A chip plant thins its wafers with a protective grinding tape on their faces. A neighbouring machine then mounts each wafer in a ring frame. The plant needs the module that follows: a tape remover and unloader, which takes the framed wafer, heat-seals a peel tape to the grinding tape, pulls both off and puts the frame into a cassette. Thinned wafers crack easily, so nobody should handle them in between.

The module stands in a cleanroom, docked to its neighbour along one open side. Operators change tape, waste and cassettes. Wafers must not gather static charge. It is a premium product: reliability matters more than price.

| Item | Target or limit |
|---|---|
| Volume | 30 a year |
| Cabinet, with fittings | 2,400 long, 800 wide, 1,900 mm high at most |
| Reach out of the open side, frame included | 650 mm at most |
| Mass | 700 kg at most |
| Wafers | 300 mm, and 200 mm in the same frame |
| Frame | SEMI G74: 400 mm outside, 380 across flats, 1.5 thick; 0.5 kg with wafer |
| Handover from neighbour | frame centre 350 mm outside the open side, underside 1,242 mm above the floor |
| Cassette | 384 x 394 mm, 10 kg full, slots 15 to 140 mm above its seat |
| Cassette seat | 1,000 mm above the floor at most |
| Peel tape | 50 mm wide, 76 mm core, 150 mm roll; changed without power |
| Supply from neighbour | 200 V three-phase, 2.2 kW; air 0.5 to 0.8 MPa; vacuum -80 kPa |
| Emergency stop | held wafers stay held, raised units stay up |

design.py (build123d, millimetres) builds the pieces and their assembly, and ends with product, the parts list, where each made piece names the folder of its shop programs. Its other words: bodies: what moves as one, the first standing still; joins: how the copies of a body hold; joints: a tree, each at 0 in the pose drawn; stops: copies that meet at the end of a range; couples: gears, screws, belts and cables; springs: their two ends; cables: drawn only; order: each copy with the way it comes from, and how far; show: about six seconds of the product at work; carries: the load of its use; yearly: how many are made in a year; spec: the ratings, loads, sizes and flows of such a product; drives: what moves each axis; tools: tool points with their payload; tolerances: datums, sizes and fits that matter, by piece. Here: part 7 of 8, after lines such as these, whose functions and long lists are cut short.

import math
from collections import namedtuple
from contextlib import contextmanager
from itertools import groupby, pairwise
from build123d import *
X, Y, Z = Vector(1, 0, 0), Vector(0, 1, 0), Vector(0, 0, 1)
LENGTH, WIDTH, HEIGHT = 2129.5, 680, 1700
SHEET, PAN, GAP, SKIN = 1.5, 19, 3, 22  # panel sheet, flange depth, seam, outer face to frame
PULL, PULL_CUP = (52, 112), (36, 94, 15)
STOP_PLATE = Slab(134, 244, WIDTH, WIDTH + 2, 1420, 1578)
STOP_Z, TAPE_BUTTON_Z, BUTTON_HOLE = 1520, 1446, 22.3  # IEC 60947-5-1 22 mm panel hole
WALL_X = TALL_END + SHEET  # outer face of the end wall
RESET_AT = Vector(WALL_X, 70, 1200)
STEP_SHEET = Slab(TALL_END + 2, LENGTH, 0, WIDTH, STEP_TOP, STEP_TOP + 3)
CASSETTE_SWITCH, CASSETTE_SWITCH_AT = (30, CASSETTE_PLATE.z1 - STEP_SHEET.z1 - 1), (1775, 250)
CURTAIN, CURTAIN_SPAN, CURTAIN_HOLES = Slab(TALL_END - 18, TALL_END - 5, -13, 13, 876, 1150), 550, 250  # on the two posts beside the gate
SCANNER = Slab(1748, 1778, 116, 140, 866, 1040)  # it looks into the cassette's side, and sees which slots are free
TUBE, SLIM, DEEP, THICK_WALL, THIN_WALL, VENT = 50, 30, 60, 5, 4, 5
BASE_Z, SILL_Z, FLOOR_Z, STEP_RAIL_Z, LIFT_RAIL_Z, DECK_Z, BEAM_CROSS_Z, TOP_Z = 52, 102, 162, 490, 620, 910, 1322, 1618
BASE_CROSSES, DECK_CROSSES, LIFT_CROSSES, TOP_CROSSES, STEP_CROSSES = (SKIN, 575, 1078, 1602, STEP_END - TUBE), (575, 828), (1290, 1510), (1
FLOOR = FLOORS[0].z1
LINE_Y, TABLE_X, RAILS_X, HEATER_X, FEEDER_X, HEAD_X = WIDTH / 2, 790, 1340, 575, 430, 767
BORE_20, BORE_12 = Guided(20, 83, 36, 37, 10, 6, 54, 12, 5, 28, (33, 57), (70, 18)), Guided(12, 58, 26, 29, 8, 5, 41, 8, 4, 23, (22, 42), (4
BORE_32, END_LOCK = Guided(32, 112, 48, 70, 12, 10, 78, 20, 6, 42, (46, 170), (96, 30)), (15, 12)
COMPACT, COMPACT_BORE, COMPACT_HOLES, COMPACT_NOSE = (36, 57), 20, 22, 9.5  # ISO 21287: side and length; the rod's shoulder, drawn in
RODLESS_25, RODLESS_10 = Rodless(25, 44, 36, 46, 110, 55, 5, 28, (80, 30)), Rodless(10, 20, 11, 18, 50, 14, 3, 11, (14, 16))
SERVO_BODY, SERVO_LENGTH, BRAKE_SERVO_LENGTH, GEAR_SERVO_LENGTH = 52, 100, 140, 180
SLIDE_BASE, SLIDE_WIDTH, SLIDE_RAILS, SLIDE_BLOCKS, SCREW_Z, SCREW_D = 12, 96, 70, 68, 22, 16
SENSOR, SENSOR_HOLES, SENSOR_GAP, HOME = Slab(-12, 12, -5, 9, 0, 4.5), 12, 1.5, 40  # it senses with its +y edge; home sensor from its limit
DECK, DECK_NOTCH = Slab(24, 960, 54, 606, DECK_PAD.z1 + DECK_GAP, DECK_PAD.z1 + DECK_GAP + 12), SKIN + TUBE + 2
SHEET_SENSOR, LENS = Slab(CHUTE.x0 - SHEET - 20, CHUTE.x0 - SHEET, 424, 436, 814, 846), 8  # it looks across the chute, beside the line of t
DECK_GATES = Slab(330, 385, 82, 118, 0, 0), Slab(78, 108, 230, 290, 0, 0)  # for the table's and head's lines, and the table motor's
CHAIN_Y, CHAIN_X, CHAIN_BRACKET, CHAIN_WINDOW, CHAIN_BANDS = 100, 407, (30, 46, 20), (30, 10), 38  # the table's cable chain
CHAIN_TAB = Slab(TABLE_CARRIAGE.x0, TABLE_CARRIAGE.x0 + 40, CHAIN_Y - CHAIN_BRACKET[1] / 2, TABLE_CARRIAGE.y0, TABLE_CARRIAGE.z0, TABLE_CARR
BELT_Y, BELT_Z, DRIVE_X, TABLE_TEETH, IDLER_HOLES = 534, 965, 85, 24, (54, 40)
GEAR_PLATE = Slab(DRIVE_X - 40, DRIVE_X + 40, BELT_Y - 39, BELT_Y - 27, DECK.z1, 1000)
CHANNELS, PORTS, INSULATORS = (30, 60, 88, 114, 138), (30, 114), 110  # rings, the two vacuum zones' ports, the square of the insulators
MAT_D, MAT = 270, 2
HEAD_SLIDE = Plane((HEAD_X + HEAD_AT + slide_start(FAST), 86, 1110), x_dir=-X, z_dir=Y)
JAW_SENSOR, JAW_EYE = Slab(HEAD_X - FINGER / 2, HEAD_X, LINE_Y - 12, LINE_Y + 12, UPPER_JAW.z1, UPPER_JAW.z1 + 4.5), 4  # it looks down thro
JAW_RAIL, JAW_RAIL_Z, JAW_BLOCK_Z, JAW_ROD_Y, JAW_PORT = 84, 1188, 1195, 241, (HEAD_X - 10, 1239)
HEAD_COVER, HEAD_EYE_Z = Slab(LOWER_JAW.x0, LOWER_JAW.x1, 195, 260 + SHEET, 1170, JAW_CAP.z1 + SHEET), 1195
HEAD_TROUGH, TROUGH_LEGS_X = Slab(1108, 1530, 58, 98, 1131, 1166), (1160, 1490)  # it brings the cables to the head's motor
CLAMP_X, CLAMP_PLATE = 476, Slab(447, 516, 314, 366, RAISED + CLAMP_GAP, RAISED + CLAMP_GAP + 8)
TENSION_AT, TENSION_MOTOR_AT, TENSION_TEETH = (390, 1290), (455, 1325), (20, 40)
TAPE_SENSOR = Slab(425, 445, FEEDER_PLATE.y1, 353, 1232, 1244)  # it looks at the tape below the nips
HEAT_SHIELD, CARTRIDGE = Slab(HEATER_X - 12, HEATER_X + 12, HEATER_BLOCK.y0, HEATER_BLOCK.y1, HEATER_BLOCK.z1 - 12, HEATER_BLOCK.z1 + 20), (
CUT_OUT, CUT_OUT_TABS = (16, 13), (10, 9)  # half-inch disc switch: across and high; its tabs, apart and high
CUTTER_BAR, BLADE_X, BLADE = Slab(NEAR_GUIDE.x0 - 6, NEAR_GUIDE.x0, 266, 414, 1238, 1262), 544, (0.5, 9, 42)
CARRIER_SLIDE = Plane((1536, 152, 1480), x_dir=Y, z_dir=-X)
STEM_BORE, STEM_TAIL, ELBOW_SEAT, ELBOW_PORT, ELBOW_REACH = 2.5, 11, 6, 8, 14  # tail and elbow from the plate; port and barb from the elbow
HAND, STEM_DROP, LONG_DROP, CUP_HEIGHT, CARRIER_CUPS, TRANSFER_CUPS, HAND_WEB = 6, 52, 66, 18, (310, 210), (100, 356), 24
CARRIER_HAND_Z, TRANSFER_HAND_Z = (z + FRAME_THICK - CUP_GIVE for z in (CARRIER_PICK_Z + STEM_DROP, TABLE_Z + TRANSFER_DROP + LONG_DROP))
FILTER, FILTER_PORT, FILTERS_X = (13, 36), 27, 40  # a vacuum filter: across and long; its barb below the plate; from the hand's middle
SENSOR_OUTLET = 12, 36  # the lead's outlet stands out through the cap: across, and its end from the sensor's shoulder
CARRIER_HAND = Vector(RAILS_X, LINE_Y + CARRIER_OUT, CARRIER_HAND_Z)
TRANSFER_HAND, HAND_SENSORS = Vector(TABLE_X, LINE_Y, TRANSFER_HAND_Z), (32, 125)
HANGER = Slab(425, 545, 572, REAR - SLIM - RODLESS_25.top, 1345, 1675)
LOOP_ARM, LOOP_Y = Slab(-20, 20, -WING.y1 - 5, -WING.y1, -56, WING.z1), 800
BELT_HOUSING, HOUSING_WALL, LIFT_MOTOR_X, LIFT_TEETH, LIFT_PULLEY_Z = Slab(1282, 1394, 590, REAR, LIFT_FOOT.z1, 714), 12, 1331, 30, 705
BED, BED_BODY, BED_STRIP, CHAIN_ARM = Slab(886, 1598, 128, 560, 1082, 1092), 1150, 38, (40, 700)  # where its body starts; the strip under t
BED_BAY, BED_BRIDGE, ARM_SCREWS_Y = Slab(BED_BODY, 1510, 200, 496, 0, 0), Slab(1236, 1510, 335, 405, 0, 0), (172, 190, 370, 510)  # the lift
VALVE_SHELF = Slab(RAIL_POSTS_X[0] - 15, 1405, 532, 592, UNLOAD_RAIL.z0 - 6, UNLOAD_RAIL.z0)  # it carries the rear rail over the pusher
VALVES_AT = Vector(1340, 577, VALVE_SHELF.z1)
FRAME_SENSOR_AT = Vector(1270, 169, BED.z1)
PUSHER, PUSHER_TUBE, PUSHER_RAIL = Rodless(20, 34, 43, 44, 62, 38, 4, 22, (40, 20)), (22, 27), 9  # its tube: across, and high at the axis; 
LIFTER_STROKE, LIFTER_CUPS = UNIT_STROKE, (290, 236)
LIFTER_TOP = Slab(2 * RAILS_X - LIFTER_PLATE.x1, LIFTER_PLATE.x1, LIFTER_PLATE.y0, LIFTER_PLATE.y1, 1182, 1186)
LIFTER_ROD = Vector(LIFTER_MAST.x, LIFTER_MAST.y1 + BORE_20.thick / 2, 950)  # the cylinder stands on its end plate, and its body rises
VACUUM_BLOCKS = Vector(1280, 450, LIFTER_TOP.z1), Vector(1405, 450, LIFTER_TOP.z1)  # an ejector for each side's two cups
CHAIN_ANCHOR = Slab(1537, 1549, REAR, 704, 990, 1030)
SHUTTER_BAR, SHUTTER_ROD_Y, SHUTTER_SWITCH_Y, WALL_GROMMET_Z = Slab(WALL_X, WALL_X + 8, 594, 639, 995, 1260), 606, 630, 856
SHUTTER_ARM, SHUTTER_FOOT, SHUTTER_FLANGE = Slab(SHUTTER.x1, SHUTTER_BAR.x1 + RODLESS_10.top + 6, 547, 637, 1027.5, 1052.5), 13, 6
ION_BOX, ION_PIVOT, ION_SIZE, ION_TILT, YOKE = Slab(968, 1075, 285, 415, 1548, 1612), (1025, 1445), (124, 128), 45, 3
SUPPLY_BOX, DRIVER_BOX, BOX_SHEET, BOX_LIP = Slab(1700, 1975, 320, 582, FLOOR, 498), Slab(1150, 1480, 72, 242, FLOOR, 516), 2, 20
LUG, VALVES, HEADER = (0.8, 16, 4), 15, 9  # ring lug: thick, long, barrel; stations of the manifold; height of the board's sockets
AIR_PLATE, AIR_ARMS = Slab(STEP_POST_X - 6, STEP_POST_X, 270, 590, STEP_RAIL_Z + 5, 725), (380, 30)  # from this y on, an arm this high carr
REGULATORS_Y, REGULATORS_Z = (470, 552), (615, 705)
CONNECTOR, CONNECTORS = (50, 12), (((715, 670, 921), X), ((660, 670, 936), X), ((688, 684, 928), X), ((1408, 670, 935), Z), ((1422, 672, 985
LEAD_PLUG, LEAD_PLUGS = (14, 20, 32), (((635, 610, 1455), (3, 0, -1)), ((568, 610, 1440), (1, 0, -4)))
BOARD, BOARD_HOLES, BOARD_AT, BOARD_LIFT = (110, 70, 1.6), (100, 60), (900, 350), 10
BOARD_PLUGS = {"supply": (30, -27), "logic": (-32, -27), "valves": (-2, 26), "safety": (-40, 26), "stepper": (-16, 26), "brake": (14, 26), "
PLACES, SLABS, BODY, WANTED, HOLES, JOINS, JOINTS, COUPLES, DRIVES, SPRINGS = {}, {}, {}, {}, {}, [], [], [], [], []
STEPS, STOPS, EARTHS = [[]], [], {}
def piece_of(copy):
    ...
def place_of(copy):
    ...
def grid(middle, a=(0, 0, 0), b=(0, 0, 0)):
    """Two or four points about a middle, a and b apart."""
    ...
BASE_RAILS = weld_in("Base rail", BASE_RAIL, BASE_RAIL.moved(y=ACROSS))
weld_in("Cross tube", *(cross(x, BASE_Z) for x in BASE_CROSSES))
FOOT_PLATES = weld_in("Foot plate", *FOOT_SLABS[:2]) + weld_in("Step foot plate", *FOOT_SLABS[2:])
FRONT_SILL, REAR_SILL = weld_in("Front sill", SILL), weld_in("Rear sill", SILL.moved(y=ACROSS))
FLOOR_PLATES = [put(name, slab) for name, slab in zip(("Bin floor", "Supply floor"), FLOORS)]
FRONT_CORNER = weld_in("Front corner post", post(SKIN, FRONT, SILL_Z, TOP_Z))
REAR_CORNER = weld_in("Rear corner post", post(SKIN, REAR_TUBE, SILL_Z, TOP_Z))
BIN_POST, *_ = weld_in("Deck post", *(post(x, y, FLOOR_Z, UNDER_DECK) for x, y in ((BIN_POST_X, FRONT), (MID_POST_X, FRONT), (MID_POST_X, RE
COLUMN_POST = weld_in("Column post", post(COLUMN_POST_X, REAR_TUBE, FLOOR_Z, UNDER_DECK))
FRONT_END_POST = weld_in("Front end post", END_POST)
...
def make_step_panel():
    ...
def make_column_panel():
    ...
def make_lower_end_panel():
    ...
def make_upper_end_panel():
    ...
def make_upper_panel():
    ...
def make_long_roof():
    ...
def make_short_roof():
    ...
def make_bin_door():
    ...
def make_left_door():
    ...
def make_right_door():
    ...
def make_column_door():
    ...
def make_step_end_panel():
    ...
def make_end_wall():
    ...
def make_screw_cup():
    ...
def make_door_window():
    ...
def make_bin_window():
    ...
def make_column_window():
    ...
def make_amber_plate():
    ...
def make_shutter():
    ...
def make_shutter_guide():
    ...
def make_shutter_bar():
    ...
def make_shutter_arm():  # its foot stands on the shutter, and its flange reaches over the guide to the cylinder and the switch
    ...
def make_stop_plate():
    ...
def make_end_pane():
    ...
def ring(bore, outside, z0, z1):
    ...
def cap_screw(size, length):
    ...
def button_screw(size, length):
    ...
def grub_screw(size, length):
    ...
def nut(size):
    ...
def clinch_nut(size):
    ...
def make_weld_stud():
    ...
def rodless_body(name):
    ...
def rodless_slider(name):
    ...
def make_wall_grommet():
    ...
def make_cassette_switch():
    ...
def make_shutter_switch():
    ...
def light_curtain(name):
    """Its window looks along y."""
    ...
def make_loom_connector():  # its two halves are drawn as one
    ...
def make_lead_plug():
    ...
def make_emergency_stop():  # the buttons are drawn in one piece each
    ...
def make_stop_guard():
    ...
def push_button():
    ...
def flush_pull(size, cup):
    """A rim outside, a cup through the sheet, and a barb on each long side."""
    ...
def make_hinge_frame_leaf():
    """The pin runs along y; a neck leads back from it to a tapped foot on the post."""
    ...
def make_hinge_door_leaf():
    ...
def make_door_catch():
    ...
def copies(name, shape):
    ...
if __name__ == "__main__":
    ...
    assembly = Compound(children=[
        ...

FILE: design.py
        *copies("Cassette switch", make_cassette_switch()),  # Cassette switch
        *copies("Door catch", make_door_catch()),  # Door catch
        *copies("Bin door", make_bin_door()),  # Bin door
        *copies("Hinge frame leaf", make_hinge_frame_leaf()),  # Hinge frame leaf
        *copies("Hinge door leaf", make_hinge_door_leaf()),  # Hinge door leaf
        *copies("Weld stud", make_weld_stud()),  # Weld stud
        *copies("Bin window", make_bin_window()),  # Bin window
        *copies("Pull", flush_pull(PULL, PULL_CUP)),  # Pull
        *copies("Left door", make_left_door()),  # Left door
        *copies("Door window", make_door_window()),  # Door window
        *copies("Right door", make_right_door()),  # Right door
        *copies("Column door", make_column_door()),  # Column door
        *copies("Column window", make_column_window()),  # Column window
        *copies("Amber plate", make_amber_plate()),  # Amber plate
        *copies("Clinch nut M3", clinch_nut(3)),  # Clinch nut M3
        *copies("Stop plate", make_stop_plate()),  # Stop plate
        *copies("Stop guard", make_stop_guard()),  # Stop guard
        *copies("Emergency stop", make_emergency_stop()),  # Emergency stop
        *copies("Button nut", ring(22, 29, 0, 5)),  # Button nut
        *copies("Tape button", push_button()),  # Tape button
        *copies("Lead plug", make_lead_plug()),  # Lead plug
        *copies("Loom connector", make_loom_connector()),  # Loom connector
        *copies("Step end panel", make_step_end_panel()),  # Step end panel
        *copies("End wall", make_end_wall()),  # End wall
        *copies("End pane", make_end_pane()),  # End pane
        *copies("Curtain receiver", light_curtain("Curtain receiver")),  # Curtain receiver
        *copies("Curtain sender", light_curtain("Curtain sender")),  # Curtain sender
        *copies("Reset button", push_button()),  # Reset button
        *copies("Shutter guide", make_shutter_guide()),  # Shutter guide
        *copies("Shutter bar", make_shutter_bar()),  # Shutter bar
        *copies("Rodless cylinder 10x175 body", rodless_body("Rodless cylinder 10x175")),  # Rodless cylinder 10x175 body
        *copies("Rodless cylinder 10x175 slider", rodless_slider("Rodless cylinder 10x175")),  # Rodless cylinder 10x175 slider
        *copies("Shutter switch", make_shutter_switch()),  # Shutter switch
        *copies("Wall grommet", make_wall_grommet()),  # Wall grommet
        *copies("Shutter", make_shutter()),  # Shutter
        *copies("Shutter arm", make_shutter_arm()),  # Shutter arm
        *copies("Lower panel", make_lower_panel()),  # Lower panel
        *copies("Screw cup", make_screw_cup()),  # Screw cup
        *copies("Step panel", make_step_panel()),  # Step panel
        *copies("Column panel", make_column_panel()),  # Column panel
        *copies("Lower end panel", make_lower_end_panel()),  # Lower end panel
        *copies("Upper end panel", make_upper_end_panel()),  # Upper end panel
        *copies("Upper panel", make_upper_panel()),  # Upper panel
        *copies("Long roof", make_long_roof()),  # Long roof
        *copies("Short roof", make_short_roof()),  # Short roof
        *copies("Button screw M3x6", button_screw(3, 6)),  # Button screw M3x6
        *copies("Button screw M3x8", button_screw(3, 8)),  # Button screw M3x8
        *copies("Button screw M4x8", button_screw(4, 8)),  # Button screw M4x8
        *copies("Button screw M4x10", button_screw(4, 10)),  # Button screw M4x10
        *copies("Cap screw M3x6", cap_screw(3, 6)),  # Cap screw M3x6
        *copies("Cap screw M3x10", cap_screw(3, 10)),  # Cap screw M3x10
        *copies("Cap screw M3x14", cap_screw(3, 14)),  # Cap screw M3x14
        *copies("Cap screw M3x16", cap_screw(3, 16)),  # Cap screw M3x16
        *copies("Cap screw M3x30", cap_screw(3, 30)),  # Cap screw M3x30
        *copies("Cap screw M4x8", cap_screw(4, 8)),  # Cap screw M4x8
        *copies("Cap screw M4x10", cap_screw(4, 10)),  # Cap screw M4x10
        *copies("Cap screw M4x12", cap_screw(4, 12)),  # Cap screw M4x12
        *copies("Cap screw M4x14", cap_screw(4, 14)),  # Cap screw M4x14
        *copies("Cap screw M4x16", cap_screw(4, 16)),  # Cap screw M4x16
        *copies("Cap screw M4x20", cap_screw(4, 20)),  # Cap screw M4x20
        *copies("Cap screw M4x25", cap_screw(4, 25)),  # Cap screw M4x25
        *copies("Cap screw M4x30", cap_screw(4, 30)),  # Cap screw M4x30
        *copies("Cap screw M4x35", cap_screw(4, 35)),  # Cap screw M4x35
        *copies("Cap screw M4x55", cap_screw(4, 55)),  # Cap screw M4x55
        *copies("Cap screw M5x12", cap_screw(5, 12)),  # Cap screw M5x12
        *copies("Cap screw M5x16", cap_screw(5, 16)),  # Cap screw M5x16
        *copies("Cap screw M5x20", cap_screw(5, 20)),  # Cap screw M5x20
        *copies("Cap screw M5x25", cap_screw(5, 25)),  # Cap screw M5x25
        *copies("Cap screw M5x30", cap_screw(5, 30)),  # Cap screw M5x30
        *copies("Cap screw M5x35", cap_screw(5, 35)),  # Cap screw M5x35
        *copies("Cap screw M5x40", cap_screw(5, 40)),  # Cap screw M5x40
        *copies("Cap screw M5x45", cap_screw(5, 45)),  # Cap screw M5x45
        *copies("Cap screw M5x55", cap_screw(5, 55)),  # Cap screw M5x55
        *copies("Cap screw M6x16", cap_screw(6, 16)),  # Cap screw M6x16
        *copies("Cap screw M6x20", cap_screw(6, 20)),  # Cap screw M6x20
        *copies("Cap screw M6x25", cap_screw(6, 25)),  # Cap screw M6x25
        *copies("Cap screw M6x30", cap_screw(6, 30)),  # Cap screw M6x30
        *copies("Cap screw M6x50", cap_screw(6, 50)),  # Cap screw M6x50
        *copies("Cap screw M6x55", cap_screw(6, 55)),  # Cap screw M6x55
        *copies("Cap screw M6x80", cap_screw(6, 80)),  # Cap screw M6x80
        *copies("Cap screw M8x25", cap_screw(8, 25)),  # Cap screw M8x25
        *copies("Nut M4", nut(4)),  # Nut M4
        *copies("Nut M6", nut(6)),  # Nut M6
        *copies("Nut M16", nut(16)),  # Nut M16
        *copies("Set screw M4x5", grub_screw(4, 5)),  # Set screw M4x5
        *copies("Set screw M4x20", grub_screw(4, 20)),  # Set screw M4x20
        *copies("Set screw M8x16", grub_screw(8, 16)),  # Set screw M8x16
    ])

# ============================================================ cables and tubes
# Rails
#   200 V three-phase, 9 A: power plug > 15 A leakage breaker > transformer > fused 24 V supply, and > 10 A branch breaker > contactor 1 > contactor 2
#   > servo drivers, and > 5 A protector > heater relays. Each mains cable has an earth core; frame, deck, shelves, doors, chuck and heater block have lugs of their own.
#   24 V, 10 A: power supply > interface board, which fuses logic, sensors, ioniser and the stop circuit's coils (5 A, for 3.3 A) and,
#   behind safety relay 1, valves (3 A), stepper (3 A) and lift brake (1 A).
#   Air, 0.5 to 0.8 MPa: air plug > dump valve > regulator 1 > regulators 2 (cylinders and ejectors, 0.5 MPa) and 4 (pusher, 20 N); air plug > regulator 3 (heater tip, 20 to 80 N).
#   Vacuum, -80 kPa: air plug > five latching valves of the manifold: the chuck's two zones, the table's frame cups, transfer hand and carrier hand.
# Loads
#   Servo drivers 1 to 4 (2.8 A, 8.4 A peak): table, head, lift and carrier, each by a 4 x 0.75 mm2 motor cable and an encoder cable.
#   Lift brake, 0.4 A: the interface board's relay, which servo driver 3 releases, by its own lead. Tension motor, 1.7 A: stepper driver, 4 x 0.5 mm2.
#   Heating mat, 3 A, and cartridge heater, 0.7 A: solid state relays 1 and 2; their leads take the thermocouples to heater controllers 1 and 2.
#   If a relay fails shut, the mat's thermal fuse opens, or the 230 C cut-out on the heater block, which lies in the cartridge's live core.
#   Cylinders: valve manifold. Pusher and lifter, and the ejectors for the lifter's cups, have the valve block on the lift.
#   Two tubes feed that block: 6 mm from regulator 2, for lifter, ejectors and pilot air, and 4 mm from regulator 4, for the pusher's valve alone.
#   All coils draw from the board's valve output, by terminal units 1 and 3.
#   Limit and home sensors, three to an axis on one 5-core lead, wafer sensors and vacuum switch: terminal units 1 to 4.
#   Tape sensor (end of the roll), jaw sensor (tab gripped) and sheet sensor (peeled sheet dropped): terminal unit 4; each can stop the cycle, with an alarm.
#   Pressure switch: terminal unit 1; under 0.4 MPa the controller stops the servo axes. Dump valve, 0.2 A: an output of safety relay 1.
#   Cassette switch and slot scanner: terminal unit 1; without a cassette, or a free slot, the shutter stays shut and the pusher waits, and the rest runs on.
#   Bus plugs: the field bus comes in from the neighbouring module to the controller, and goes back from servo driver 4.
#   Ioniser and its fan, 0.6 A: terminal unit 4. Tape button: spare cores of the stop button's lead, on to terminal unit 1.
# Stop circuit
#   Stop button, door switches and stop plug: two channels in series to safety relay 1, so nothing runs while the module is undocked.
#   It drops both contactors, each from an output of its own, which cut the servo drivers and heaters; the board's supply to valves, stepper and
#   lift brake; and the dump valve, which vents the other cylinders and the ejectors. Latching valves keep the vacuum on at hands and table. Only the heater tip
#   keeps its air, and its spring-return valve lifts it. The relay closes again only on the reset button, through both contactors' mirror contacts.
# Gate circuit
#   Shutter switch and light curtain: two channels in series to safety relay 2, which resets itself and reports to terminal unit 2. While the shutter
#   is not shut, or a beam is broken, it holds lift and carrier by their drivers' safe torque off, and driver 3 lets the brake close. It cuts
#   nothing else, so the pusher passes a frame through the beams with nothing bridged.
# A cylinder's two 4 mm tubes and its switches' lead are drawn as one; tees, ties and the joints of the two chains are left out
CABLES = []
POWER, SIGNAL, AIR, VACUUM, EARTH, BUS = "black rubber", "#4a4f58 rubber", "#2c4a78 plastic", "#c9b84a plastic", "#4f9a62 rubber", "#d9a514 rubber"
CLEAR_TUBE = "#dfe3e4 plastic"
HOT_LEAD, HOT_EARTH = "#17181c PTFE", "#4f9a62 PTFE"  # what ends on the heater block bears 260 C
LANE, CHAIN, BUNDLE = 9, "#1c1d20 plastic", ((0, -2.9), (-1.6, 3.2), (3.2, 2.4))  # where a 7, a 5 and a 4 mm line lie in a holder's eye


def moving(body, *corners):
    return [(body, Vector(corner)) for corner in corners]


def cable(d, finish, *runs, bend=6):
    """A run is a list of corners, on the frame or on a body. Corners are rounded to `bend` diameters; between two bodies the cable hangs free."""
    corners = [c if isinstance(c, tuple) and isinstance(c[0], str) else ("frame", Vector(c)) for run in runs for c in run]
    through = []
    for body, run in groupby(corners, lambda corner: corner[0]):
        points = [point for _, point in run]
        legs = [b - a for a, b in pairwise(points)]
        room = [leg.length * (0.95 if k in (0, len(legs) - 1) else 0.49) for k, leg in enumerate(legs)]
        marks = [(points[0], legs[0])]
        for k, (a, b) in enumerate(pairwise(legs)):
            cut = min(room[k], room[k + 1], bend * d)
            marks += [(points[k + 1] - a.normalized() * cut, a), (points[k + 1] + b.normalized() * cut, b)]
        through += [[body, [round(v, 1) for v in point], [round(v, 3) for v in way.normalized()]] for point, way in (*marks, (points[-1], legs[-1]))]
    CABLES.append({"d": d, "finish": finish, "through": through})


def lane(n, *corners):
    """The corners of a loom, shifted to its n-th strand."""
    shift = Vector(n % 4 - 1.5, n // 4 - 1.5, (n + n // 4) % 4 - 1.5) * LANE
    return [Vector(corner) + shift for corner in corners]


def terminal(copy, along, z):
    """Up from a unit's terminals, to the height z."""
    _, wide, high = UNITS[piece_of(copy)]
    side = -1 if piece_of(copy) == "Terminal unit" else 1
    start = Plane(place_of(copy)).from_local_coords((along, side * 0.33 * wide, 0.6 * high + 6))
    return [start, Vector(start.X, start.Y, z)]


def valve(k, z=800):
    """Up from the manifold's k-th valve."""
    long, _, high = UNITS["Valve manifold"]
    start = place_of("Valve manifold-1").position + Vector((k - (VALVES - 1) / 2) * long / VALVES, 0, high)
    return [start, Vector(start.X, start.Y, z)]


def link(d, finish, a, b, z):
    """A lead that arches from one unit's terminal (copy, along) to another's."""
    cable(d, finish, terminal(*a, z), terminal(*b, z)[::-1])


def board_plug(name, z=540):
    x, y = BOARD_PLUGS[name]
    return [BOARD_PLACE + Vector(x, y, BOARD[2] + HEADER), Vector(BOARD_AT[0] + x, BOARD_AT[1] + y, z)]


def plug(name, k=1):
    """From the grip of one of the round plugs."""
    at = place_of(f"{name} plug-{k}").position
    return [at, at - Y * 90]


def connector(k):
    """The ways into the two ends of a loom connector; the first points toward +x or up."""
    at, way = Vector(CONNECTORS[k][0]), CONNECTORS[k][1]
    return [[at + way * side * (CONNECTOR[0] / 2 + along) for along in (65, 0)] for side in (1, -1)]


def chain(band, finish, span, fixed, body, free):
    """A cable chain's two side bands, `span` apart along y; `fixed` and `free` are its middle line on the frame and on the body."""
    for shift in grid((0, 0, 0), Y * span):
        cable(band, finish, [Vector(c) + shift for c in fixed], moving(body, *(Vector(c) + shift for c in free)))


def sensor_lead(k, side):
    """To one end of a proximity sensor."""
    place = place_of(f"Proximity sensor-{k}")
    way = Plane(place).x_dir
    way *= side * (1 if way.dot(Vector(1, 1, 1)) > 0 else -1)
    return [(place * Pos(0, 0, SENSOR.z)).position + way * along for along in (SENSOR.x1 + 30, SENSOR.x1)]


def coil(radius, z, turns):
    return [Vector(*COIL_AT, z + 1.5 * k) + Vector(radius, 0).rotate(Axis.Z, 225 + 45 * k) for k in range(8 * turns + 4)]


# The loom climbs the middle post, follows the rear deck rail and rises beside the column.
COIL_AT = 850, 440
GATE_Y = DRIVER_BOX.y
DRIVER_GATE, FLOOR_RUN = [(1110, GATE_Y, 365), (1040, 250, 365), (1040, 300, 205)], [(1040, 540, 205), (1035, 620, 290)]
POST_RUN, RAIL_END = [(1035, 620, 690), (1058, 578, 750), (1152, 592, 745)], [(1152, 644, 830), (1152, 644, 950), (1000, 644, 955), (890, 644, 928)]
COLUMN_RUN = [(520, 640, 930), (510, 640, 1030), (510, 640, 1200), (495, 600, 1285), (350, 600, 1290)]
LOWER_TAP, FRONT_RUN = [(930, 530, 560), (1035, 545, 560), (1035, 620, 620)], [(1582, GATE_Y, 365), (1582, 102, 460), (1582, 102, 700)]


def up_the_post(strand, z):
    """From the floor up the middle post, and in over a shelf at the height z."""
    run = lane(strand, *FLOOR_RUN)
    x, y, _ = run[-1]
    return [*run, (x, y, z), (x, 545, z), (1005, 500 - 3 * strand, z)]


def from_box(strand, copy, along, z):
    """From a unit in the driver box to a shelf."""
    start = lane(strand, *DRIVER_GATE)
    return [*terminal(copy, along, start[0].Z), *start, *up_the_post(strand, z)]


# ---- Supply
cable(10, POWER, plug("Docking"), coil(160, 173, 2), [(1100, 570, 176), (1645, 570, 176), (1645, 168, 176), (1720, 168, 200), (1720, 168, 300)], terminal("Breaker-1", -15, 300)[::-1])
cable(8, POWER, terminal("Breaker-1", 10, 330), [(1665, 250, 330), (1665, 480, 215), (1722, 480, 215), (1722, 450, 445), (1852, 450, 445), (1852, 450, FLOOR + UNITS["Transformer"][2])])
cable(8, POWER, [(1742.5, 440, 195), (1620, 440, 195), (1500, 410, 170.5), (1200, 410, 170.5), (1110, 440, 172)], up_the_post(15, 640), terminal("Branch breaker-1", 15, 640)[::-1])
link(8, POWER, ("Branch breaker-1", -15), ("Contactor-1", 20), 600)
link(8, POWER, ("Contactor-1", -20), ("Contactor-2", -20), 570)
cable(7, POWER, [(1742.5, 415, 205), (1620, 415, 205), (1560, GATE_Y + 35, 205), (1560, GATE_Y + 35, 380)], terminal("Power supply-1", 35, 380)[::-1])
cable(4, EARTH, [(1742.5, 455, 185), (1660, 470, 190), (1580, 596, 190), (1500, 596, 170)], EARTHS["transformer"][::-1])
cable(4, EARTH, terminal("Breaker-1", -5, 270), [(2010, 168, 270), (2010, 150, FLOOR + 2)], EARTHS["supply"][::-1])
for name, x in SHELF_EARTHS_X.items():
    (_, start), _ = EARTHS[name]
    cable(4, EARTH, [start, (x, 255, start.Z), (x, 255, FLOOR + LUG[2] / 2)], EARTHS[name + " floor"][:1])
cable(4, EARTH, EARTHS["deck"], [(775, 650, 945), (890, 650, 950), (1000, 650, 977), (1174, 650, 972)], EARTHS["lift rail"][::-1])  # on top of the loom
cable(8, POWER, from_box(2, "Servo driver-1", -45, 580), terminal("Contactor-2", 20, 580)[::-1])
cable(6, POWER, terminal("Contactor-2", 0, 630), [(850, 270, 630), (810, 262, 700), (805, 275, 780)], terminal("Heater protector-1", -15, 780)[::-1])
link(6, POWER, ("Heater protector-1", 15), ("Solid state relay-1", -12), 775)
link(5, POWER, ("Solid state relay-1", 0), ("Solid state relay-2", 0), 730)
for k in (1, 2, 3):
    link(7, POWER, (f"Servo driver-{k}", -35 if k % 2 else -50), (f"Servo driver-{k + 1}", -35 if k % 2 else -50), 350)
    link(5, SIGNAL, (f"Servo driver-{k}", -15 if k % 2 else -25), (f"Servo driver-{k + 1}", -15 if k % 2 else -25), 345)
cable(6, POWER, from_box(3, "Power supply-1", -5, 540), board_plug("supply")[::-1])
for name, unit, z in (("logic", ("Controller-1", 40), 550), ("valves", ("Terminal unit-1", -40), 560), ("stepper", ("Stepper driver-1", -15), 530), ("safety", ("Safety relay-1", -25), 545)):
    cable(5, POWER, board_plug(name, z), terminal(*unit, z)[::-1])

# ---- Control
cable(4, SIGNAL, from_box(8, "Servo driver-3", 0, 520), board_plug("release", 520)[::-1])
cable(5, SIGNAL, from_box(12, "Servo driver-1", -25, 590), terminal("Controller-1", 20, 590)[::-1])
link(5, SIGNAL, ("Controller-1", -20), ("Terminal unit-2", -40), 550)
link(5, SIGNAL, ("Terminal unit-2", -20), ("Terminal unit-1", -20), 520)
link(4, SIGNAL, ("Terminal unit-1", 0), ("Stepper driver-1", 0), 515)
link(4, SIGNAL, ("Safety relay-1", 18), ("Terminal unit-1", 10), 590)
for k in (1, 2):  # coil and mirror contact
    link(4, POWER, ("Safety relay-1", 6 + 4 * k), (f"Contactor-{k}", 10), 530 + 10 * k)
link(4, POWER, ("Safety relay-2", 25), ("Terminal unit-2", 20), 530)
cable(4, SIGNAL, from_box(10, "Servo driver-3", 10, 596), terminal("Safety relay-2", -25, 596)[::-1])  # safe torque off
link(4, SIGNAL, ("Servo driver-3", 52), ("Servo driver-4", 52), 340)
cable(5, BUS, terminal("Terminal unit-2", 50, 520), [(530, 622, 520), (530, 622, 770)], terminal("Terminal unit-4", 50, 770)[::-1])
link(5, BUS, ("Terminal unit-4", 30), ("Terminal unit-3", 30), 765)
link(4, SIGNAL, ("Terminal unit-4", -50), ("Heater controller-1", 25), 770)
link(4, SIGNAL, ("Terminal unit-3", -50), ("Heater controller-2", 25), 770)
for k in (1, 2):
    link(4, SIGNAL, (f"Heater controller-{k}", 12 * k - 36), (f"Solid state relay-{k}", 12), 750 + 8 * k)
cable(5, SIGNAL, terminal("Terminal unit-3", -20, 765), [(760, 460, 765), (760, 460, 700), (800, 460, 700)])

for k in range(3):  # the module's input and output lines, to its neighbour
    cable(8, BUS, terminal("Terminal unit-3", 35 + 10 * k, 770), [(730, 560 + 9 * k, 770), (760, 560 + 9 * k, 692), (1012, 560 + 9 * k, 692), (1012, 560 + 9 * k, 420),
          (1085, 450, 195 + 9 * k), (920, 450, 262 + 9 * k), (620, 420, 283 + 9 * k), (500, 380, 200 + 9 * k)], plug("Signal")[::-1])
cable(9, POWER, plug("Stop"), coil(135, 171, 2), up_the_post(13, 560), terminal("Safety relay-1", 25, 560)[::-1])
cable(8, POWER, plug("Bus"), [(1410, 330, 290), (1350, 300, 290), (1300, 290, 171), (1120, 290, 171), (1075, 340, 190)], up_the_post(11, 575), terminal("Controller-1", -40, 575)[::-1])
cable(8, POWER, plug("Bus", 2), [(1345, 340, 250), (1400, 275, 250), (1440, 265, 182), (1520, 265, 182), (1520, GATE_Y + 45, 372)], terminal("Servo driver-4", 45, 372)[::-1])

# ---- Servo motors and their encoders
for k, (d, finish) in enumerate(((7, POWER), (6, SIGNAL))):
    def from_driver(number, strand):
        start = lane(strand, *DRIVER_GATE)
        return [*terminal(f"Servo driver-{number}", 20 + 20 * k, start[0].Z), *start, *lane(strand, *FLOOR_RUN, *POST_RUN)]

    x, y = DECK_GATES[1].x - 10 + 12 * k, 140 + 10 * k
    cable(d, finish, from_driver(1, k)[:3], [(1040, GATE_Y + 10 * k, 365), (1040, y, 500), (1040, y, 815), (x, y, 815), (x, DECK_GATES[1].y, 815), (x, DECK_GATES[1].y, BELT_Z), (x, GEAR_PLATE.y0 - GEAR_SERVO_LENGTH, BELT_Z)])
    start, y = lane(4 + k, *FRONT_RUN), HEAD_TROUGH.y - 5 + 10 * k
    end = HEAD_SLIDE.from_local_coords((-40 - 25 * k, 0, SCREW_Z)) + Z * (SERVO_BODY / 2 - 2 * k)
    cable(d, finish, terminal("Servo driver-2", 20 + 20 * k, start[0].Z), start, [(HEAD_TROUGH.x1 + 14, y, 1000), (HEAD_TROUGH.x1 + 14, y, HEAD_TROUGH.z1 - 8), (HEAD_TROUGH.x0, y, HEAD_TROUGH.z1 - 4), end + (12, -4, 12), end])
    cable(d, finish, from_driver(3, 4 + k), [(1230, 610 + 10 * k, 750), (1260, 624, 815 + 35 * k), (LIFT_MOTOR_X - 26 + 2 * k, 624, 815 + 35 * k)])
    start = lane(k, *FRONT_RUN)
    cable(d, finish, terminal("Servo driver-4", 10 + 15 * k, start[0].Z), start, lane(k, (1596, 102, 850), (1596, 102, 1120), (1560, 102, 1250), (1560, 102, 1380)), [(1585, 92 - 32 * k, 1420), (1585, 92 - 32 * k, 1480), (1540 - 2 * k, 92 - 32 * k, 1480)])
cable(5, POWER, board_plug("brake", 570), lane(6, *LOWER_TAP, *POST_RUN), [(1240, 624, 750), (1270, 624, 790), (LIFT_MOTOR_X - 26, 624, 790)])  # brake

# ---- Limit and home sensors
for first in range(1, len(PLACES["Proximity sensor"]), 3):
    for a, b in pairwise(place_of(f"Proximity sensor-{first + k}") for k in range(3)):
        way = (b.position - a.position).normalized() * SENSOR.x1
        cable(3, SIGNAL, [(a * Pos(0, 0, SENSOR.z)).position + way, (b * Pos(0, 0, SENSOR.z)).position - way])
cable(4, SIGNAL, terminal("Terminal unit-1", 20, 560), lane(7, *LOWER_TAP, *POST_RUN, *RAIL_END[:2]), [(1060, 609.3, 1002)], sensor_lead(3, 1))
cable(4, SIGNAL, terminal("Terminal unit-1", 30, 570), [(1015, 400, 570), (1020, 90, 640), (1020, 80, 960), (1020, 80, 1059.7)], sensor_lead(4, 1))
cable(4, SIGNAL, terminal("Terminal unit-1", 40, 580), lane(9, *LOWER_TAP, *POST_RUN), [(1230, 670, 690), (1408, 670, 690)], connector(3)[1])
cable(4, SIGNAL, connector(3)[0][::-1], [(1376, 668, 1025), (1376, 668, 760), (1385, 638.7, 730), (1412.5, 638.7, 730)], sensor_lead(7, -1))
FRONT_CLIMB = [(955, 330, 805), (975, 102, 805), (1596, 102, 805), (1596, 102, 1120), (1560, 102, 1250)]
cable(4, SIGNAL, terminal("Terminal unit-3", -35, 800), lane(2, *FRONT_CLIMB, (1560, 102, 1400), (1585, 130, 1440), (1580, 110, 1560)), [(1542, 130, 1530.3)], sensor_lead(10, -1))

# ---- Table: three vacuum tubes, the heating mat's lead and its earth wire, in a chain along the deck's front edge
CHAIN_LOW, CHAIN_HIGH, GATE_X = DECK.z1 + CHAIN_BRACKET[2] / 2, CHAIN_TAB.z0 - CHAIN_BRACKET[2] / 2, DECK_GATES[0].x + 5
CHAIN_ENDS = CHAIN_X + CHAIN_BRACKET[0] / 2, CHAIN_TAB.x + CHAIN_BRACKET[0] / 2
chain(8, CHAIN, CHAIN_BANDS, [(CHAIN_ENDS[0] + x, CHAIN_Y, CHAIN_LOW) for x in (0, 20)], "table", [(CHAIN_ENDS[1] + x, CHAIN_Y, CHAIN_HIGH) for x in (20, 0)])
CUP_LINKS = {"table": -60, "transfer lift": 100}  # where the tube across joins the set's two sides
for k, (d, finish, aside, start, tail) in enumerate((
        (6, VACUUM, 11.7, valve(13, 830), [(TABLE_X + CUP_LINKS["table"], 270, CUP_SETS["table"][0].Z)]),
        (6, POWER, 5.3, terminal("Solid state relay-1", -6, 830), [(TABLE_X, LINE_Y - PORTS[0], 1064), (TABLE_X, LINE_Y - PORTS[0], CHUCK_Z - MAT)]),
        (6, AIR, -1.1, valve(10, 830), [(TABLE_X, LINE_Y + PORTS[0], 1064), (TABLE_X, LINE_Y + PORTS[0], CHUCK_Z - 17)]),
        (6, AIR, -7.5, valve(9, 830), [(720, 410, 1064), (TABLE_X, LINE_Y + PORTS[1], 1064), (TABLE_X, LINE_Y + PORTS[1], CHUCK_Z - 17)]),
        (4, EARTH, -12.8, EARTHS["table"], [(715, 430, 1058), (715, 485, 1058), (715, 485, CHUCK_Z - LUG[2] / 2), EARTHS["chuck"][0][1]]))):
    x, y = CHAIN_TAB.x0 - 18 - 7 * k, CHAIN_Y + aside
    under = [(GATE_X, y, start[-1][1].Z)] if finish == EARTH else [(start[0].X - 30, y, 830), (GATE_X, y, 830)]
    cable(d, finish, start, under, [(GATE_X, y, CHAIN_LOW), (CHAIN_ENDS[0] + 20, y, CHAIN_LOW)],
          moving("table", (CHAIN_ENDS[1] + 20, y, CHAIN_HIGH), (x, y, CHAIN_HIGH), (x, 165, 1046), (x, tail[0][1], tail[0][2]), *tail), bend=3.5)

# ---- Head, feeder, heater, cutter and transfer
fixed, free = HEAD_EYES
for d, finish, start, aside, tail in (
        (7, AIR, [*valve(0, 842), (780, 125, 842)], -1.1, moving("head", (JAW_PORT[0], free.Y, free.Z), (JAW_PORT[0], free.Y, JAW_PORT[1]), (JAW_PORT[0], JAW_ROD_Y - COMPACT[0] / 2, JAW_PORT[1]))),
        (3, SIGNAL, [*terminal("Terminal unit-4", -10, 810), (540, 125, 810)], 2.5, [
            *moving("head", (HEAD_COVER.x0 - 10, free.Y, free.Z), (HEAD_COVER.x0 - 10, 200, 1220)),
            *moving("jaw", *((x, y, JAW_SENSOR.z) for x, y in ((HEAD_COVER.x0 - 10, 250), (HEAD_COVER.x0 - 10, 275), (JAW_SENSOR.x, 275), (JAW_SENSOR.x, JAW_SENSOR.y0))))])):
    shift = Vector(aside, aside, aside)
    run = (340, CHAIN_Y, 842), (340, CHAIN_Y, 975), (340, 30, 975), (fixed.X, 30, 1100), (fixed.X, 30, fixed.Z), (fixed.X, 110, fixed.Z), (fixed.X, 110, fixed.Z + 45)
    cable(d, finish, start, [shift + corner for corner in run], moving("head", *(free + shift + way for way in ((45, -50, 45), (45, -50, 0), (45, 0, 0)))), tail, bend=3.5)
cable(4, SIGNAL, terminal("Terminal unit-4", -35, 800), [(525, 155, 800), (70, 155, SHEET_SENSOR.z), (70, SHEET_SENSOR.y, SHEET_SENSOR.z), (SHEET_SENSOR.x0, SHEET_SENSOR.y, SHEET_SENSOR.z)])


def up_the_column(strand, start):
    """From the upper shelf, round the deck rail's end and up behind the column door."""
    return [*start, *lane(strand, (1000, 500, 790), *POST_RUN[2:], *RAIL_END, *COLUMN_RUN)]


def over_connector(k, d, strand, start):
    """A lead to the k-th connector on the rear deck rail. Gives the first corners of the lead that goes on from it."""
    near, far = connector(k)
    cable(d, POWER, up_the_column(strand, start)[:-len(COLUMN_RUN) - 1], near)
    return [*far[::-1], *lane(strand, *COLUMN_RUN)]


PEELER_RUN = [(350, 440, 1330), (350, 435, 1440)]
TAB_IN, TAB_OUT = grid(CUT_OUT_AT + Y * (CUT_OUT[1] + CUT_OUT_TABS[1]), X * CUT_OUT_TABS[0])
for strand, k, x in ((4, 1, FEEDER_X), (5, 2, HEATER_X)):
    cable(7, AIR, up_the_column(strand, valve(k)), lane(strand, *PEELER_RUN), [(x, 400, 1440), (x, 300, 1440)])
for strand, d, finish, start, body, (x, y, z) in (
        (6, 7, AIR, valve(3), "feeder", (CLAMP_X + 16, 339, 1250)), (7, 5, POWER, terminal("Stepper driver-1", 15, 640) + [(1005, 480, 640)], "feeder", (TENSION_MOTOR_AT[0], 361, TENSION_MOTOR_AT[1])),
        (8, 7, AIR, valve(4), "heater", (HEATER_X, 369, 1272)), (9, 7, AIR, valve(5), "heater", (538, CUTTER_BAR.y1, CUTTER_BAR.z)),
        (10, 5, HOT_LEAD, terminal("Solid state relay-2", -12, 800), "heater rocker", TAB_IN),
        (-2, 4, SIGNAL, terminal("Terminal unit-4", 40, 805), "feeder", (TAPE_SENSOR.x, TAPE_SENSOR.y1, TAPE_SENSOR.z))):
    cable(d, finish, up_the_column(strand, start), lane(strand, (350, 440, 1290), (350, 440, 1240)), moving(body, (x, 430, z + 45), (x, 430, z), (x, y, z)))
end = CARTRIDGE_AT + Y * CARTRIDGE[1]  # the lead's live core passes through the cut-out, and its other cores run on with it to the cartridge
cable(3, HOT_LEAD, moving("heater rocker", TAB_OUT, TAB_OUT + Y * 20, TAB_OUT + (22, 20, -6), end + (27, 14, 0), end + Y * 14, end))
_, end = EARTHS["heater"][1]
cable(3, HOT_EARTH, EARTHS["column"], [(SKIN + TUBE + 2, 420, 1240), (320, 420, 1240)], moving("heater rocker", (end.X, 425, end.Z + 45), (end.X, 425, end.Z)), EARTHS["heater"][:1])
cable(7, AIR, up_the_column(11, valve(6)), [(350, 605, 1590), (800, 605, 1590), (1110, 605, 1590), (1110, 605, 1626)])
fixed, free = TRANSFER_EYES
TUBES_Z, LEADS_Z = CUP_SETS["transfer lift"][0].Z, TRANSFER_HAND_Z + SENSOR_OUTLET[1] - 3

for strand, d, finish, start, (y, z), tail in (
        (12, 7, AIR, valve(7), BUNDLE[0], moving("transfer", (398, TRANSFER_ROD.Y, 1480), (HANGER.x - BORE_32.width / 2, TRANSFER_ROD.Y, 1480))),
        (13, 5, VACUUM, valve(11, 815), BUNDLE[1], [*moving("transfer", (398, 505, 1520), (440, 498, 1440), (560, 498, 1420)),
                                                    *moving("transfer lift", (620, 470, 1370), (660, LINE_Y + CUP_LINKS["transfer lift"], TUBES_Z), (TABLE_X - TRANSFER_CUPS[0] / 2, LINE_Y + CUP_LINKS["transfer lift"], TUBES_Z))]),
        (14, 4, SIGNAL, terminal("Terminal unit-4", -20, 800), BUNDLE[2], [*moving("transfer", (398, 513, 1520), (440, 506, 1440), (560, 506, 1420)),
                                                                           *moving("transfer lift", (620, 480, 1378), (670, 452, LEADS_Z), (TABLE_X + HAND_SENSORS[0], 400, LEADS_Z), (TABLE_X + HAND_SENSORS[0], LINE_Y + 6, LEADS_Z))])):
    shift = Vector(0, y, z)
    cable(d, finish, up_the_column(strand, start), [(360 - z, fixed.Y + y, 1340), fixed + shift + X * (360 - z - fixed.X), fixed + shift + X * 30],
          moving("transfer", free + shift + X * 30, free + shift + X * (398 - free.X)), tail)
cable(4, SIGNAL, moving("transfer lift", (TABLE_X + HAND_SENSORS[0] + 6, LINE_Y, LEADS_Z), (TABLE_X + HAND_SENSORS[1] - 6, LINE_Y, LEADS_Z)))

# ---- Carrier, and the tubes from cup to cup on both hands and the table
fixed, free = CARRIER_EYES
DUCT_X, DUCT_Z = TOP_CROSSES[1] + SLIM / 2, TOP_Z - 28  # the lines follow the black duct, and their spare length hangs in a loop behind the beam
LOOP_X = CARRIER_SLIDE.origin.X - LOOP_ARM.z0 + 15  # the loop hangs beyond the tip of the loop arm, which runs past it
BEAM_LOOP = [(DUCT_X, 115, DUCT_Z), (DUCT_X, 565, DUCT_Z), (1590, 610, 1600), (LOOP_X, 745, 1570), (LOOP_X, 750, 1420), (1590, 645, 1385), (1585, 560, 1410), (1580, 550, 1480)]
CARRIER_TEE = CARRIER_HAND + (-45, 0, 75)
for strand, d, finish, start, (x, z), y, tail in (
        (3, 7, AIR, valve(8), BUNDLE[0], 435, moving("carrier", (1450, 435, 1515), (1450, CARRIER_Y - BORE_20.width / 2, 1515))),
        (7, 5, VACUUM, valve(12, 815), BUNDLE[1], 455, [*moving("carrier", (1405, 455, 1450), (1365, 455, 1420)), *moving("carrier lift", CARRIER_TEE + (25, 0, 8), CARRIER_TEE)]),
        (6, 4, SIGNAL, terminal("Terminal unit-3", -5, 800), BUNDLE[2], 405, moving("carrier", (1420, 405, 1470), (1443, 405, 1470)))):
    shift, level = Vector(x, 0, z), free.Z + z
    cable(d, finish, start, lane(strand, *FRONT_CLIMB, (1560, 102, 1390)), [shift + corner for corner in ((1575, 115, DUCT_Z), *BEAM_LOOP)], [fixed + shift + Y * way for way in (-60, 30)],
          moving("carrier", free + shift + Y * 80, (free.X + x, y, level), (tail[0][1].X, y, level)), tail)
cable(4, VACUUM, moving("carrier", (1405, 455, 1488), (1405, 405, 1488), (1443, 405, 1488)))  # to the vacuum switch
for body, (middle, along, across) in CUP_SETS.items():
    for side in grid(middle, across):
        cable(4, VACUUM, moving(body, *grid(side, along - along.normalized() * 2 * ELBOW_REACH)))
    if body in CUP_LINKS:
        cable(4, VACUUM, moving(body, *grid(middle + along.normalized() * CUP_LINKS[body], across)))
for at, side in zip(FILTERS, (1, -1)):  # from the tee round the web to a filter, and from there up to that side's cups
    barb, tube, inward = at - Z * FILTER_PORT, Vector(at.X, at.Y, CUP_SETS["carrier lift"][0].Z), Y * side * (HAND_WEB / 2 + 6)
    cable(4, VACUUM, moving("carrier lift", CARRIER_TEE, tube + X * side * 95 + inward + Z * 30, barb + X * side * 95 + inward, barb + X * side * 70, barb + X * side * ELBOW_REACH))
    cable(4, CLEAR_TUBE, moving("carrier lift", barb - X * side * ELBOW_REACH, *(point - X * side * 46 for point in (barb, barb + inward, tube + inward, tube))))

# ---- Lift: air and signals in a hanging chain
PORT_X, LIFT_CHAIN_Y, LIFT_BANDS, LIFT_LEGS_X, LIFT_BEND_Z = AIR_PLATE.x0 - 20, 686, 32, (CHAIN_ANCHOR.x0 - 7, BED.x1 + 7), 860
PORTS_Y = REGULATORS_Y[0] - UNITS["Regulator"][0] / 2, REGULATORS_Y[1] + UNITS["Regulator"][0] / 2
VALVES_END = VALVES_AT.X + UNITS["Valve block"][0] / 2
chain(14, CHAIN, LIFT_BANDS, [(LIFT_LEGS_X[0], LIFT_CHAIN_Y, z) for z in (CHAIN_ANCHOR.z1, LIFT_BEND_Z)], "lift", [(LIFT_LEGS_X[1], LIFT_CHAIN_Y, z) for z in (LIFT_BEND_Z, BED.z1)])
for body, x, top in (("frame", LIFT_LEGS_X[0] - 6, CHAIN_ANCHOR.z1), ("lift", LIFT_LEGS_X[1] + 6, BED.z1)):
    for z in range(top - 10, LIFT_BEND_Z, -30):  # its cross bars
        cable(5, CHAIN, moving(body, *grid((x, LIFT_CHAIN_Y, z), Y * LIFT_BANDS)))


def over_lift_rail(d, x, y, far_x):
    """Flat over the rear lift rail, then down and along behind it, under the chain's lowest bend."""
    z = LIFT_RAIL_Z + TUBE + d / 2
    return [(x, 600, z), (x, y, z), (x - 30, y, z - 35), (far_x, y, z - 35)]


LIFT_TEE = Vector(PORT_X, REGULATORS_Y[1], sum(REGULATORS_Z) / 2)  # on the line from regulator 2 to regulator 4
cable(5, "#3f8f8a rubber", terminal("Terminal unit-3", 10, 790), [(880, 520, 790), (1047, 547, 707), (1157, 567, 707), (1267, 507, 707), (1585, 507, 707)], over_lift_rail(5, 1585, 672, 1422), connector(4)[1])
for k, (d, finish, start) in enumerate((
        (6, POWER, [LIFT_TEE, (1596, 520, 673), *over_lift_rail(6, 1596, 684, 1440), (1440, 672, 1060)]),
        (5, "#3f8f8a rubber", connector(4)[0][::-1]),
        (4, POWER, [(PORT_X, PORTS_Y[1], 705), (PORT_X, 605, 705), (1700, 595, 705), (1590, 545, 700), *over_lift_rail(4, 1590, 678, 1432), (1432, 678, 1090)]))):
    y = LIFT_CHAIN_Y - 5.5 + 6 * k
    cable(d, finish, start, [(LIFT_LEGS_X[0], y, 1060 + 15 * k), (LIFT_LEGS_X[0], y, LIFT_BEND_Z)],
          moving("lift", (LIFT_LEGS_X[1], y, LIFT_BEND_Z), (LIFT_LEGS_X[1], y, 1125), *(Vector(c) + Y * 7 * k for c in ((1578, 645, 1125), (1578, 574, 1150), (1555, 574, 1199), (1402, 574, 1199), (1402, 574, 1171), (VALVES_END, 574, 1171)))))
cable(7, AIR, moving("lift", (VALVES_END, 567, 1166), (1402, 556.5, 1176), (1470, 556.5, 1176), (1505, 556.5, 1150), (1505, 554, BED.z1 + PUSHER.top - 2)))


def under_bed(k):
    """From the valve block round its shelf, and in under the bed: no line may cross the frame on the rails."""
    x, y, z = 1274 - 7 * k, VALVES_AT.Y + 9 - 6 * k, 1168
    return moving("lift", (VALVES_AT.X - UNITS["Valve block"][0] / 2, y, z), (x, y, z), (x, VALVE_SHELF.y1 + 5, z), (x, VALVE_SHELF.y1 + 5, BED.z0 - 10), (x, BED_BAY.y1 + 4, BED.z0 - 10))


# ---- Lifter: the lines of its cylinder and its ejectors hang in short loops under the bed, and the vacuum lines run between its tiers
TIERS_Z, BLOCK_Z, ROUND_Y = LIFTER_TOP.z0 - 8, LIFTER_TOP.z1 + 6, LIFTER_TOP.y1 + 7
BLOCK_Y = [VACUUM_BLOCKS[0].Y + side * 0.4 * UNITS["Vacuum block"][1] for side in (-1, 1)]
FAR_CUPS, NEAR_CUPS = grid(CUP_SETS["lifter"][0], Y * LIFTER_CUPS[1])
cable(7, SIGNAL, under_bed(3), moving("lifter", *((LIFTER_ROD.X + 30, LIFTER_ROD.Y + BORE_20.thick / 2 + y, 1085) for y in (45, 0))), bend=3.5)
cable(4, SIGNAL, under_bed(1), moving("lifter", (1267, 414, 1110), (1267, 414, BLOCK_Z), (1267, BLOCK_Y[0], BLOCK_Z)), bend=3.5)
cable(5, AIR, under_bed(2), moving("lifter", (1256, 420, 1110), (1256, 420, TIERS_Z), (1212, 440, TIERS_Z - 6), (1212, ROUND_Y, TIERS_Z - 4), (1262, ROUND_Y + 3, TIERS_Z), (1268, ROUND_Y, BLOCK_Z + 3), (1268, BLOCK_Y[1], BLOCK_Z)))
cable(4, VACUUM, moving("lifter", (1415, BLOCK_Y[1], BLOCK_Z), (1415, ROUND_Y, BLOCK_Z), (1405, ROUND_Y, TIERS_Z), (1290, ROUND_Y, TIERS_Z - 3), (1250, ROUND_Y, NEAR_CUPS.Z), (1250, NEAR_CUPS.Y, NEAR_CUPS.Z)))
cable(4, VACUUM, moving("lifter", (1290, BLOCK_Y[0], BLOCK_Z), (1290, 410, BLOCK_Z), (1280, 380, TIERS_Z), (1240, 255, TIERS_Z), (1240, 255, FAR_CUPS.Z), (1240, FAR_CUPS.Y, FAR_CUPS.Z)), bend=3.5)
for d, finish, y in ((5, AIR, 4), (3, SIGNAL, -4)):  # from the first ejector on to the second
    cable(d, finish, moving("lifter", *(at + (side * UNITS["Vacuum block"][0] / 2, y, 10) for at, side in zip(VACUUM_BLOCKS, (1, -1)))))
at = FRAME_SENSOR_AT - Z * SENSOR_OUTLET[1]
cable(4, SIGNAL, moving("lift", at, (at.X, at.Y, 1027), (at.X + 45, 210, 1027), (at.X + 45, 400, 1027), (1275, 470, BED.z0 - 10)), under_bed(0)[::-1], bend=3.5)

# ---- Air and vacuum supply
cable(8, AIR, plug("Air"), coil(88, 171, 1), up_the_post(14, 690), [(960, 455, 690)])
cable(6, POWER, [(PORT_X, PORTS_Y[0], 705), (PORT_X, 400, 705), (1700, 370, 705), (1650, 425, 600), (1075, 425, 600), (1075, 425, 690), (960, 425, 690)])
cable(8, POWER, plug("Air"), coil(110, 171, 1), [(1080, 545, 176), (1635, 545, 176), (1678, 580, 260), (1678, 580, 560), (1690, 245, 560), (PORT_X, 245, 560), (PORT_X, 245, 615), (PORT_X, DUMP_Y - 30, 615)])
cable(8, POWER, [(PORT_X, DUMP_Y + 30, 615), (PORT_X, PORTS_Y[0], 615)])
cable(4, POWER, [(PORT_X, DUMP_Y, 637.5), (PORT_X, DUMP_Y, 690)])  # to the pressure switch
cable(8, POWER, [(PORT_X, PORTS_Y[1], 615), (PORT_X, 630, 615), (2075, 640, 600), (2075, 668, 490), (1985, 668, 530), (1690, 668, 535), (1678, 640, 580), (1675, 560, 600), (1660, 440, 600), (1060, 440, 600), (1060, 440, 690), (960, 440, 690)])
cable(8, POWER, [(PORT_X, 245, 590), (PORT_X, 245, 755), (PORT_X, REGULATORS[2][0], 755), (PORT_X, REGULATORS[2][0], 727.5)])  # to the heater tip's regulator, past the dump valve
for a, b in ((0, 1), (1, 3)):
    ends = [Vector(PORT_X, *REGULATORS[k]) for k in (a, b)]
    way = (ends[1] - ends[0]).normalized()
    cable(8, POWER, [ends[0] + way * (25 if way.Y else 22.5), ends[1] - way * (25 if way.Y else 22.5)])

# ---- Stop circuit, ioniser and the two leads to the neighbouring module
SAFETY = terminal("Safety relay-1", -10, 620) + [(1005, 500, 620)]
cable(5, POWER, over_connector(0, 5, 15, SAFETY), [(110, 600, 1300), (100, 600, 1400)], moving("column door", (120, 610, 1490), (150, 600, STOP_Z), (STOP_PLATE.x, 600, STOP_Z), (STOP_PLATE.x, WIDTH - 38, STOP_Z)))
cable(4, SIGNAL, moving("column door", (STOP_PLATE.x, WIDTH - 38, STOP_Z - 6), (STOP_PLATE.x, 615, STOP_Z - 6), (STOP_PLATE.x, 615, TAPE_BUTTON_Z), (STOP_PLATE.x, WIDTH - 34, TAPE_BUTTON_Z)))


def door_switch(name, side):
    """Down from a door's switch, and in under the rail that carries it."""
    x, z = DOORS[name].catch_at
    y, inward = (WIDTH - 11, -1) if name == "Column door" else (11, 1)
    return [(x + 6 * side, y, z - 7), (x + 6 * side, y, z - 40), (x + 6 * side, y + 75 * inward, z - 40)]


cable(4, POWER, terminal("Safety relay-1", 0, 650), [(1000, 260, 650), (900, 150, 800)], door_switch("Bin door", 1)[::-1])
cable(4, POWER, up_the_column(0, door_switch("Bin door", -1) + [(680, 130, 815), (700, 500, 820)]), [(330, 594, 1600)], door_switch("Column door", -1)[::-1])
cable(4, POWER, door_switch("Column door", 1), [(385, 588, 1608), (95, 588, 1608), (95, 100, 1600)], door_switch("Left door", -1)[::-1])
cable(4, POWER, door_switch("Left door", 1), door_switch("Right door", -1)[::-1])
RECEIVER_AT, SENDER_AT = grid((CURTAIN.x, LINE_Y, CURTAIN.z0), Y * CURTAIN_SPAN)
SWITCH_FOOT = Vector(*CASSETTE_SWITCH_AT, STEP_SHEET.z1)
cable(4, POWER, [RECEIVER_AT, RECEIVER_AT - Z * 70, SENDER_AT - Z * 70, SENDER_AT])


def through_wall(z):
    """In through the end wall's grommet, `z` above its middle, and down beside the lift."""
    return [(WALL_X + 40, SHUTTER_ROD_Y, WALL_GROMMET_Z + z), (1605 + z, SHUTTER_ROD_Y, WALL_GROMMET_Z + z), (1605 + z, 595, 790), (1605 + z, 595, 604)]


SHUTTER_PORT = Vector(SHUTTER_BAR.x1 + RODLESS_10.top - 2, SHUTTER_ROD_Y, SHUTTER_ARM.z - (RODLESS_10.slider + RODLESS_10.cap) / 2)
SWITCH_END = Vector(SHUTTER_BAR.x1 + 12, SHUTTER_SWITCH_Y, SHUTTER_ARM.z - UNITS["Shutter switch"][0] / 2)
for k, (d, finish, start, end) in enumerate((
        (4, POWER, [*door_switch("Right door", 1), (1570, 72, 1600), (1570, 72, 760), (1600, 100, 700), (1600, 100, 604)], terminal("Safety relay-1", 5, 604)),
        (4, POWER, [RESET_AT - X * 36, RESET_AT - X * 55, (1580, 70, 760), (1608, 100, 700), (1608, 100, 604)], terminal("Safety relay-1", -5, 604)),
        (4, POWER, [Vector(AIR_PLATE.x0 - UNITS["Dump valve"][2] - x, DUMP_Y, 615) for x in (0, 60)], terminal("Safety relay-1", -18, 604)),
        (4, POWER, [Vector(AIR_PLATE.x0 - UNITS["Pressure switch"][2] - x, DUMP_Y, 705) for x in (0, 60)], terminal("Terminal unit-1", 50, 604)),
        (4, POWER, [SWITCH_FOOT, SWITCH_FOOT - Z * 110], terminal("Terminal unit-1", -10, 604)),
        (4, POWER, [(SCANNER.x, SCANNER.y, z) for z in (SCANNER.z0, 740)], terminal("Terminal unit-1", -30, 604)),
        (4, POWER, [RECEIVER_AT + Y * 8, RECEIVER_AT + (0, 8, -256)], terminal("Safety relay-2", -10, 604)),
        (4, POWER, [SWITCH_END, SWITCH_END - Z * 50, (WALL_X + 40, SHUTTER_SWITCH_Y, WALL_GROMMET_Z + 3.7), *through_wall(3.7)], terminal("Safety relay-2", 5, 604)),
        (7, AIR, [SHUTTER_PORT, (WALL_X + 40, SHUTTER_PORT.Y, SHUTTER_PORT.Z), *through_wall(-2.2)], [*valve(14, 790), (1030, 440, 790)]))):
    cable(d, finish, start, [(1600, 320 + 12 * k, 604), (1030, 320 + 12 * k, 604)], end[::-1], bend=3.5)
for name, door in DOORS.items():  # the strap comes forward past its post, and hangs free from there
    on, (_, start) = door.panel.plane, EARTHS[name + " post"][1]
    corner = on.to_local_coords(start) + Vector(-10 * door.side, 0, 0)
    cable(3, EARTH, EARTHS[name + " post"], [on.from_local_coords((corner.X, corner.Y - drop, 12)) for drop in (20, 40)], EARTHS[name][::-1])
cable(5, POWER, up_the_column(3, terminal("Terminal unit-4", 0, 810)), [(375, 445, 1330), (375, 445, 1590), (1020, 445, 1590), (1020, ION_BOX.y1, 1590)])
cable(5, POWER, [(ION_BOX.x1, 395, 1570), (1115, 395, 1570), (1115, 395, 1530), (1071, 395, 1486)])
for k, (at, way) in enumerate(LEAD_PLUGS):
    cable(7, POWER, over_connector(1 + k, 7, 1 + k, terminal("Terminal unit-4", 10 + 10 * k, 820))[:-1], [(490, 610, 1400), (490, 610, 1605), (535, 610, 1605), Vector(at) - Vector(way).normalized() * 45, at])
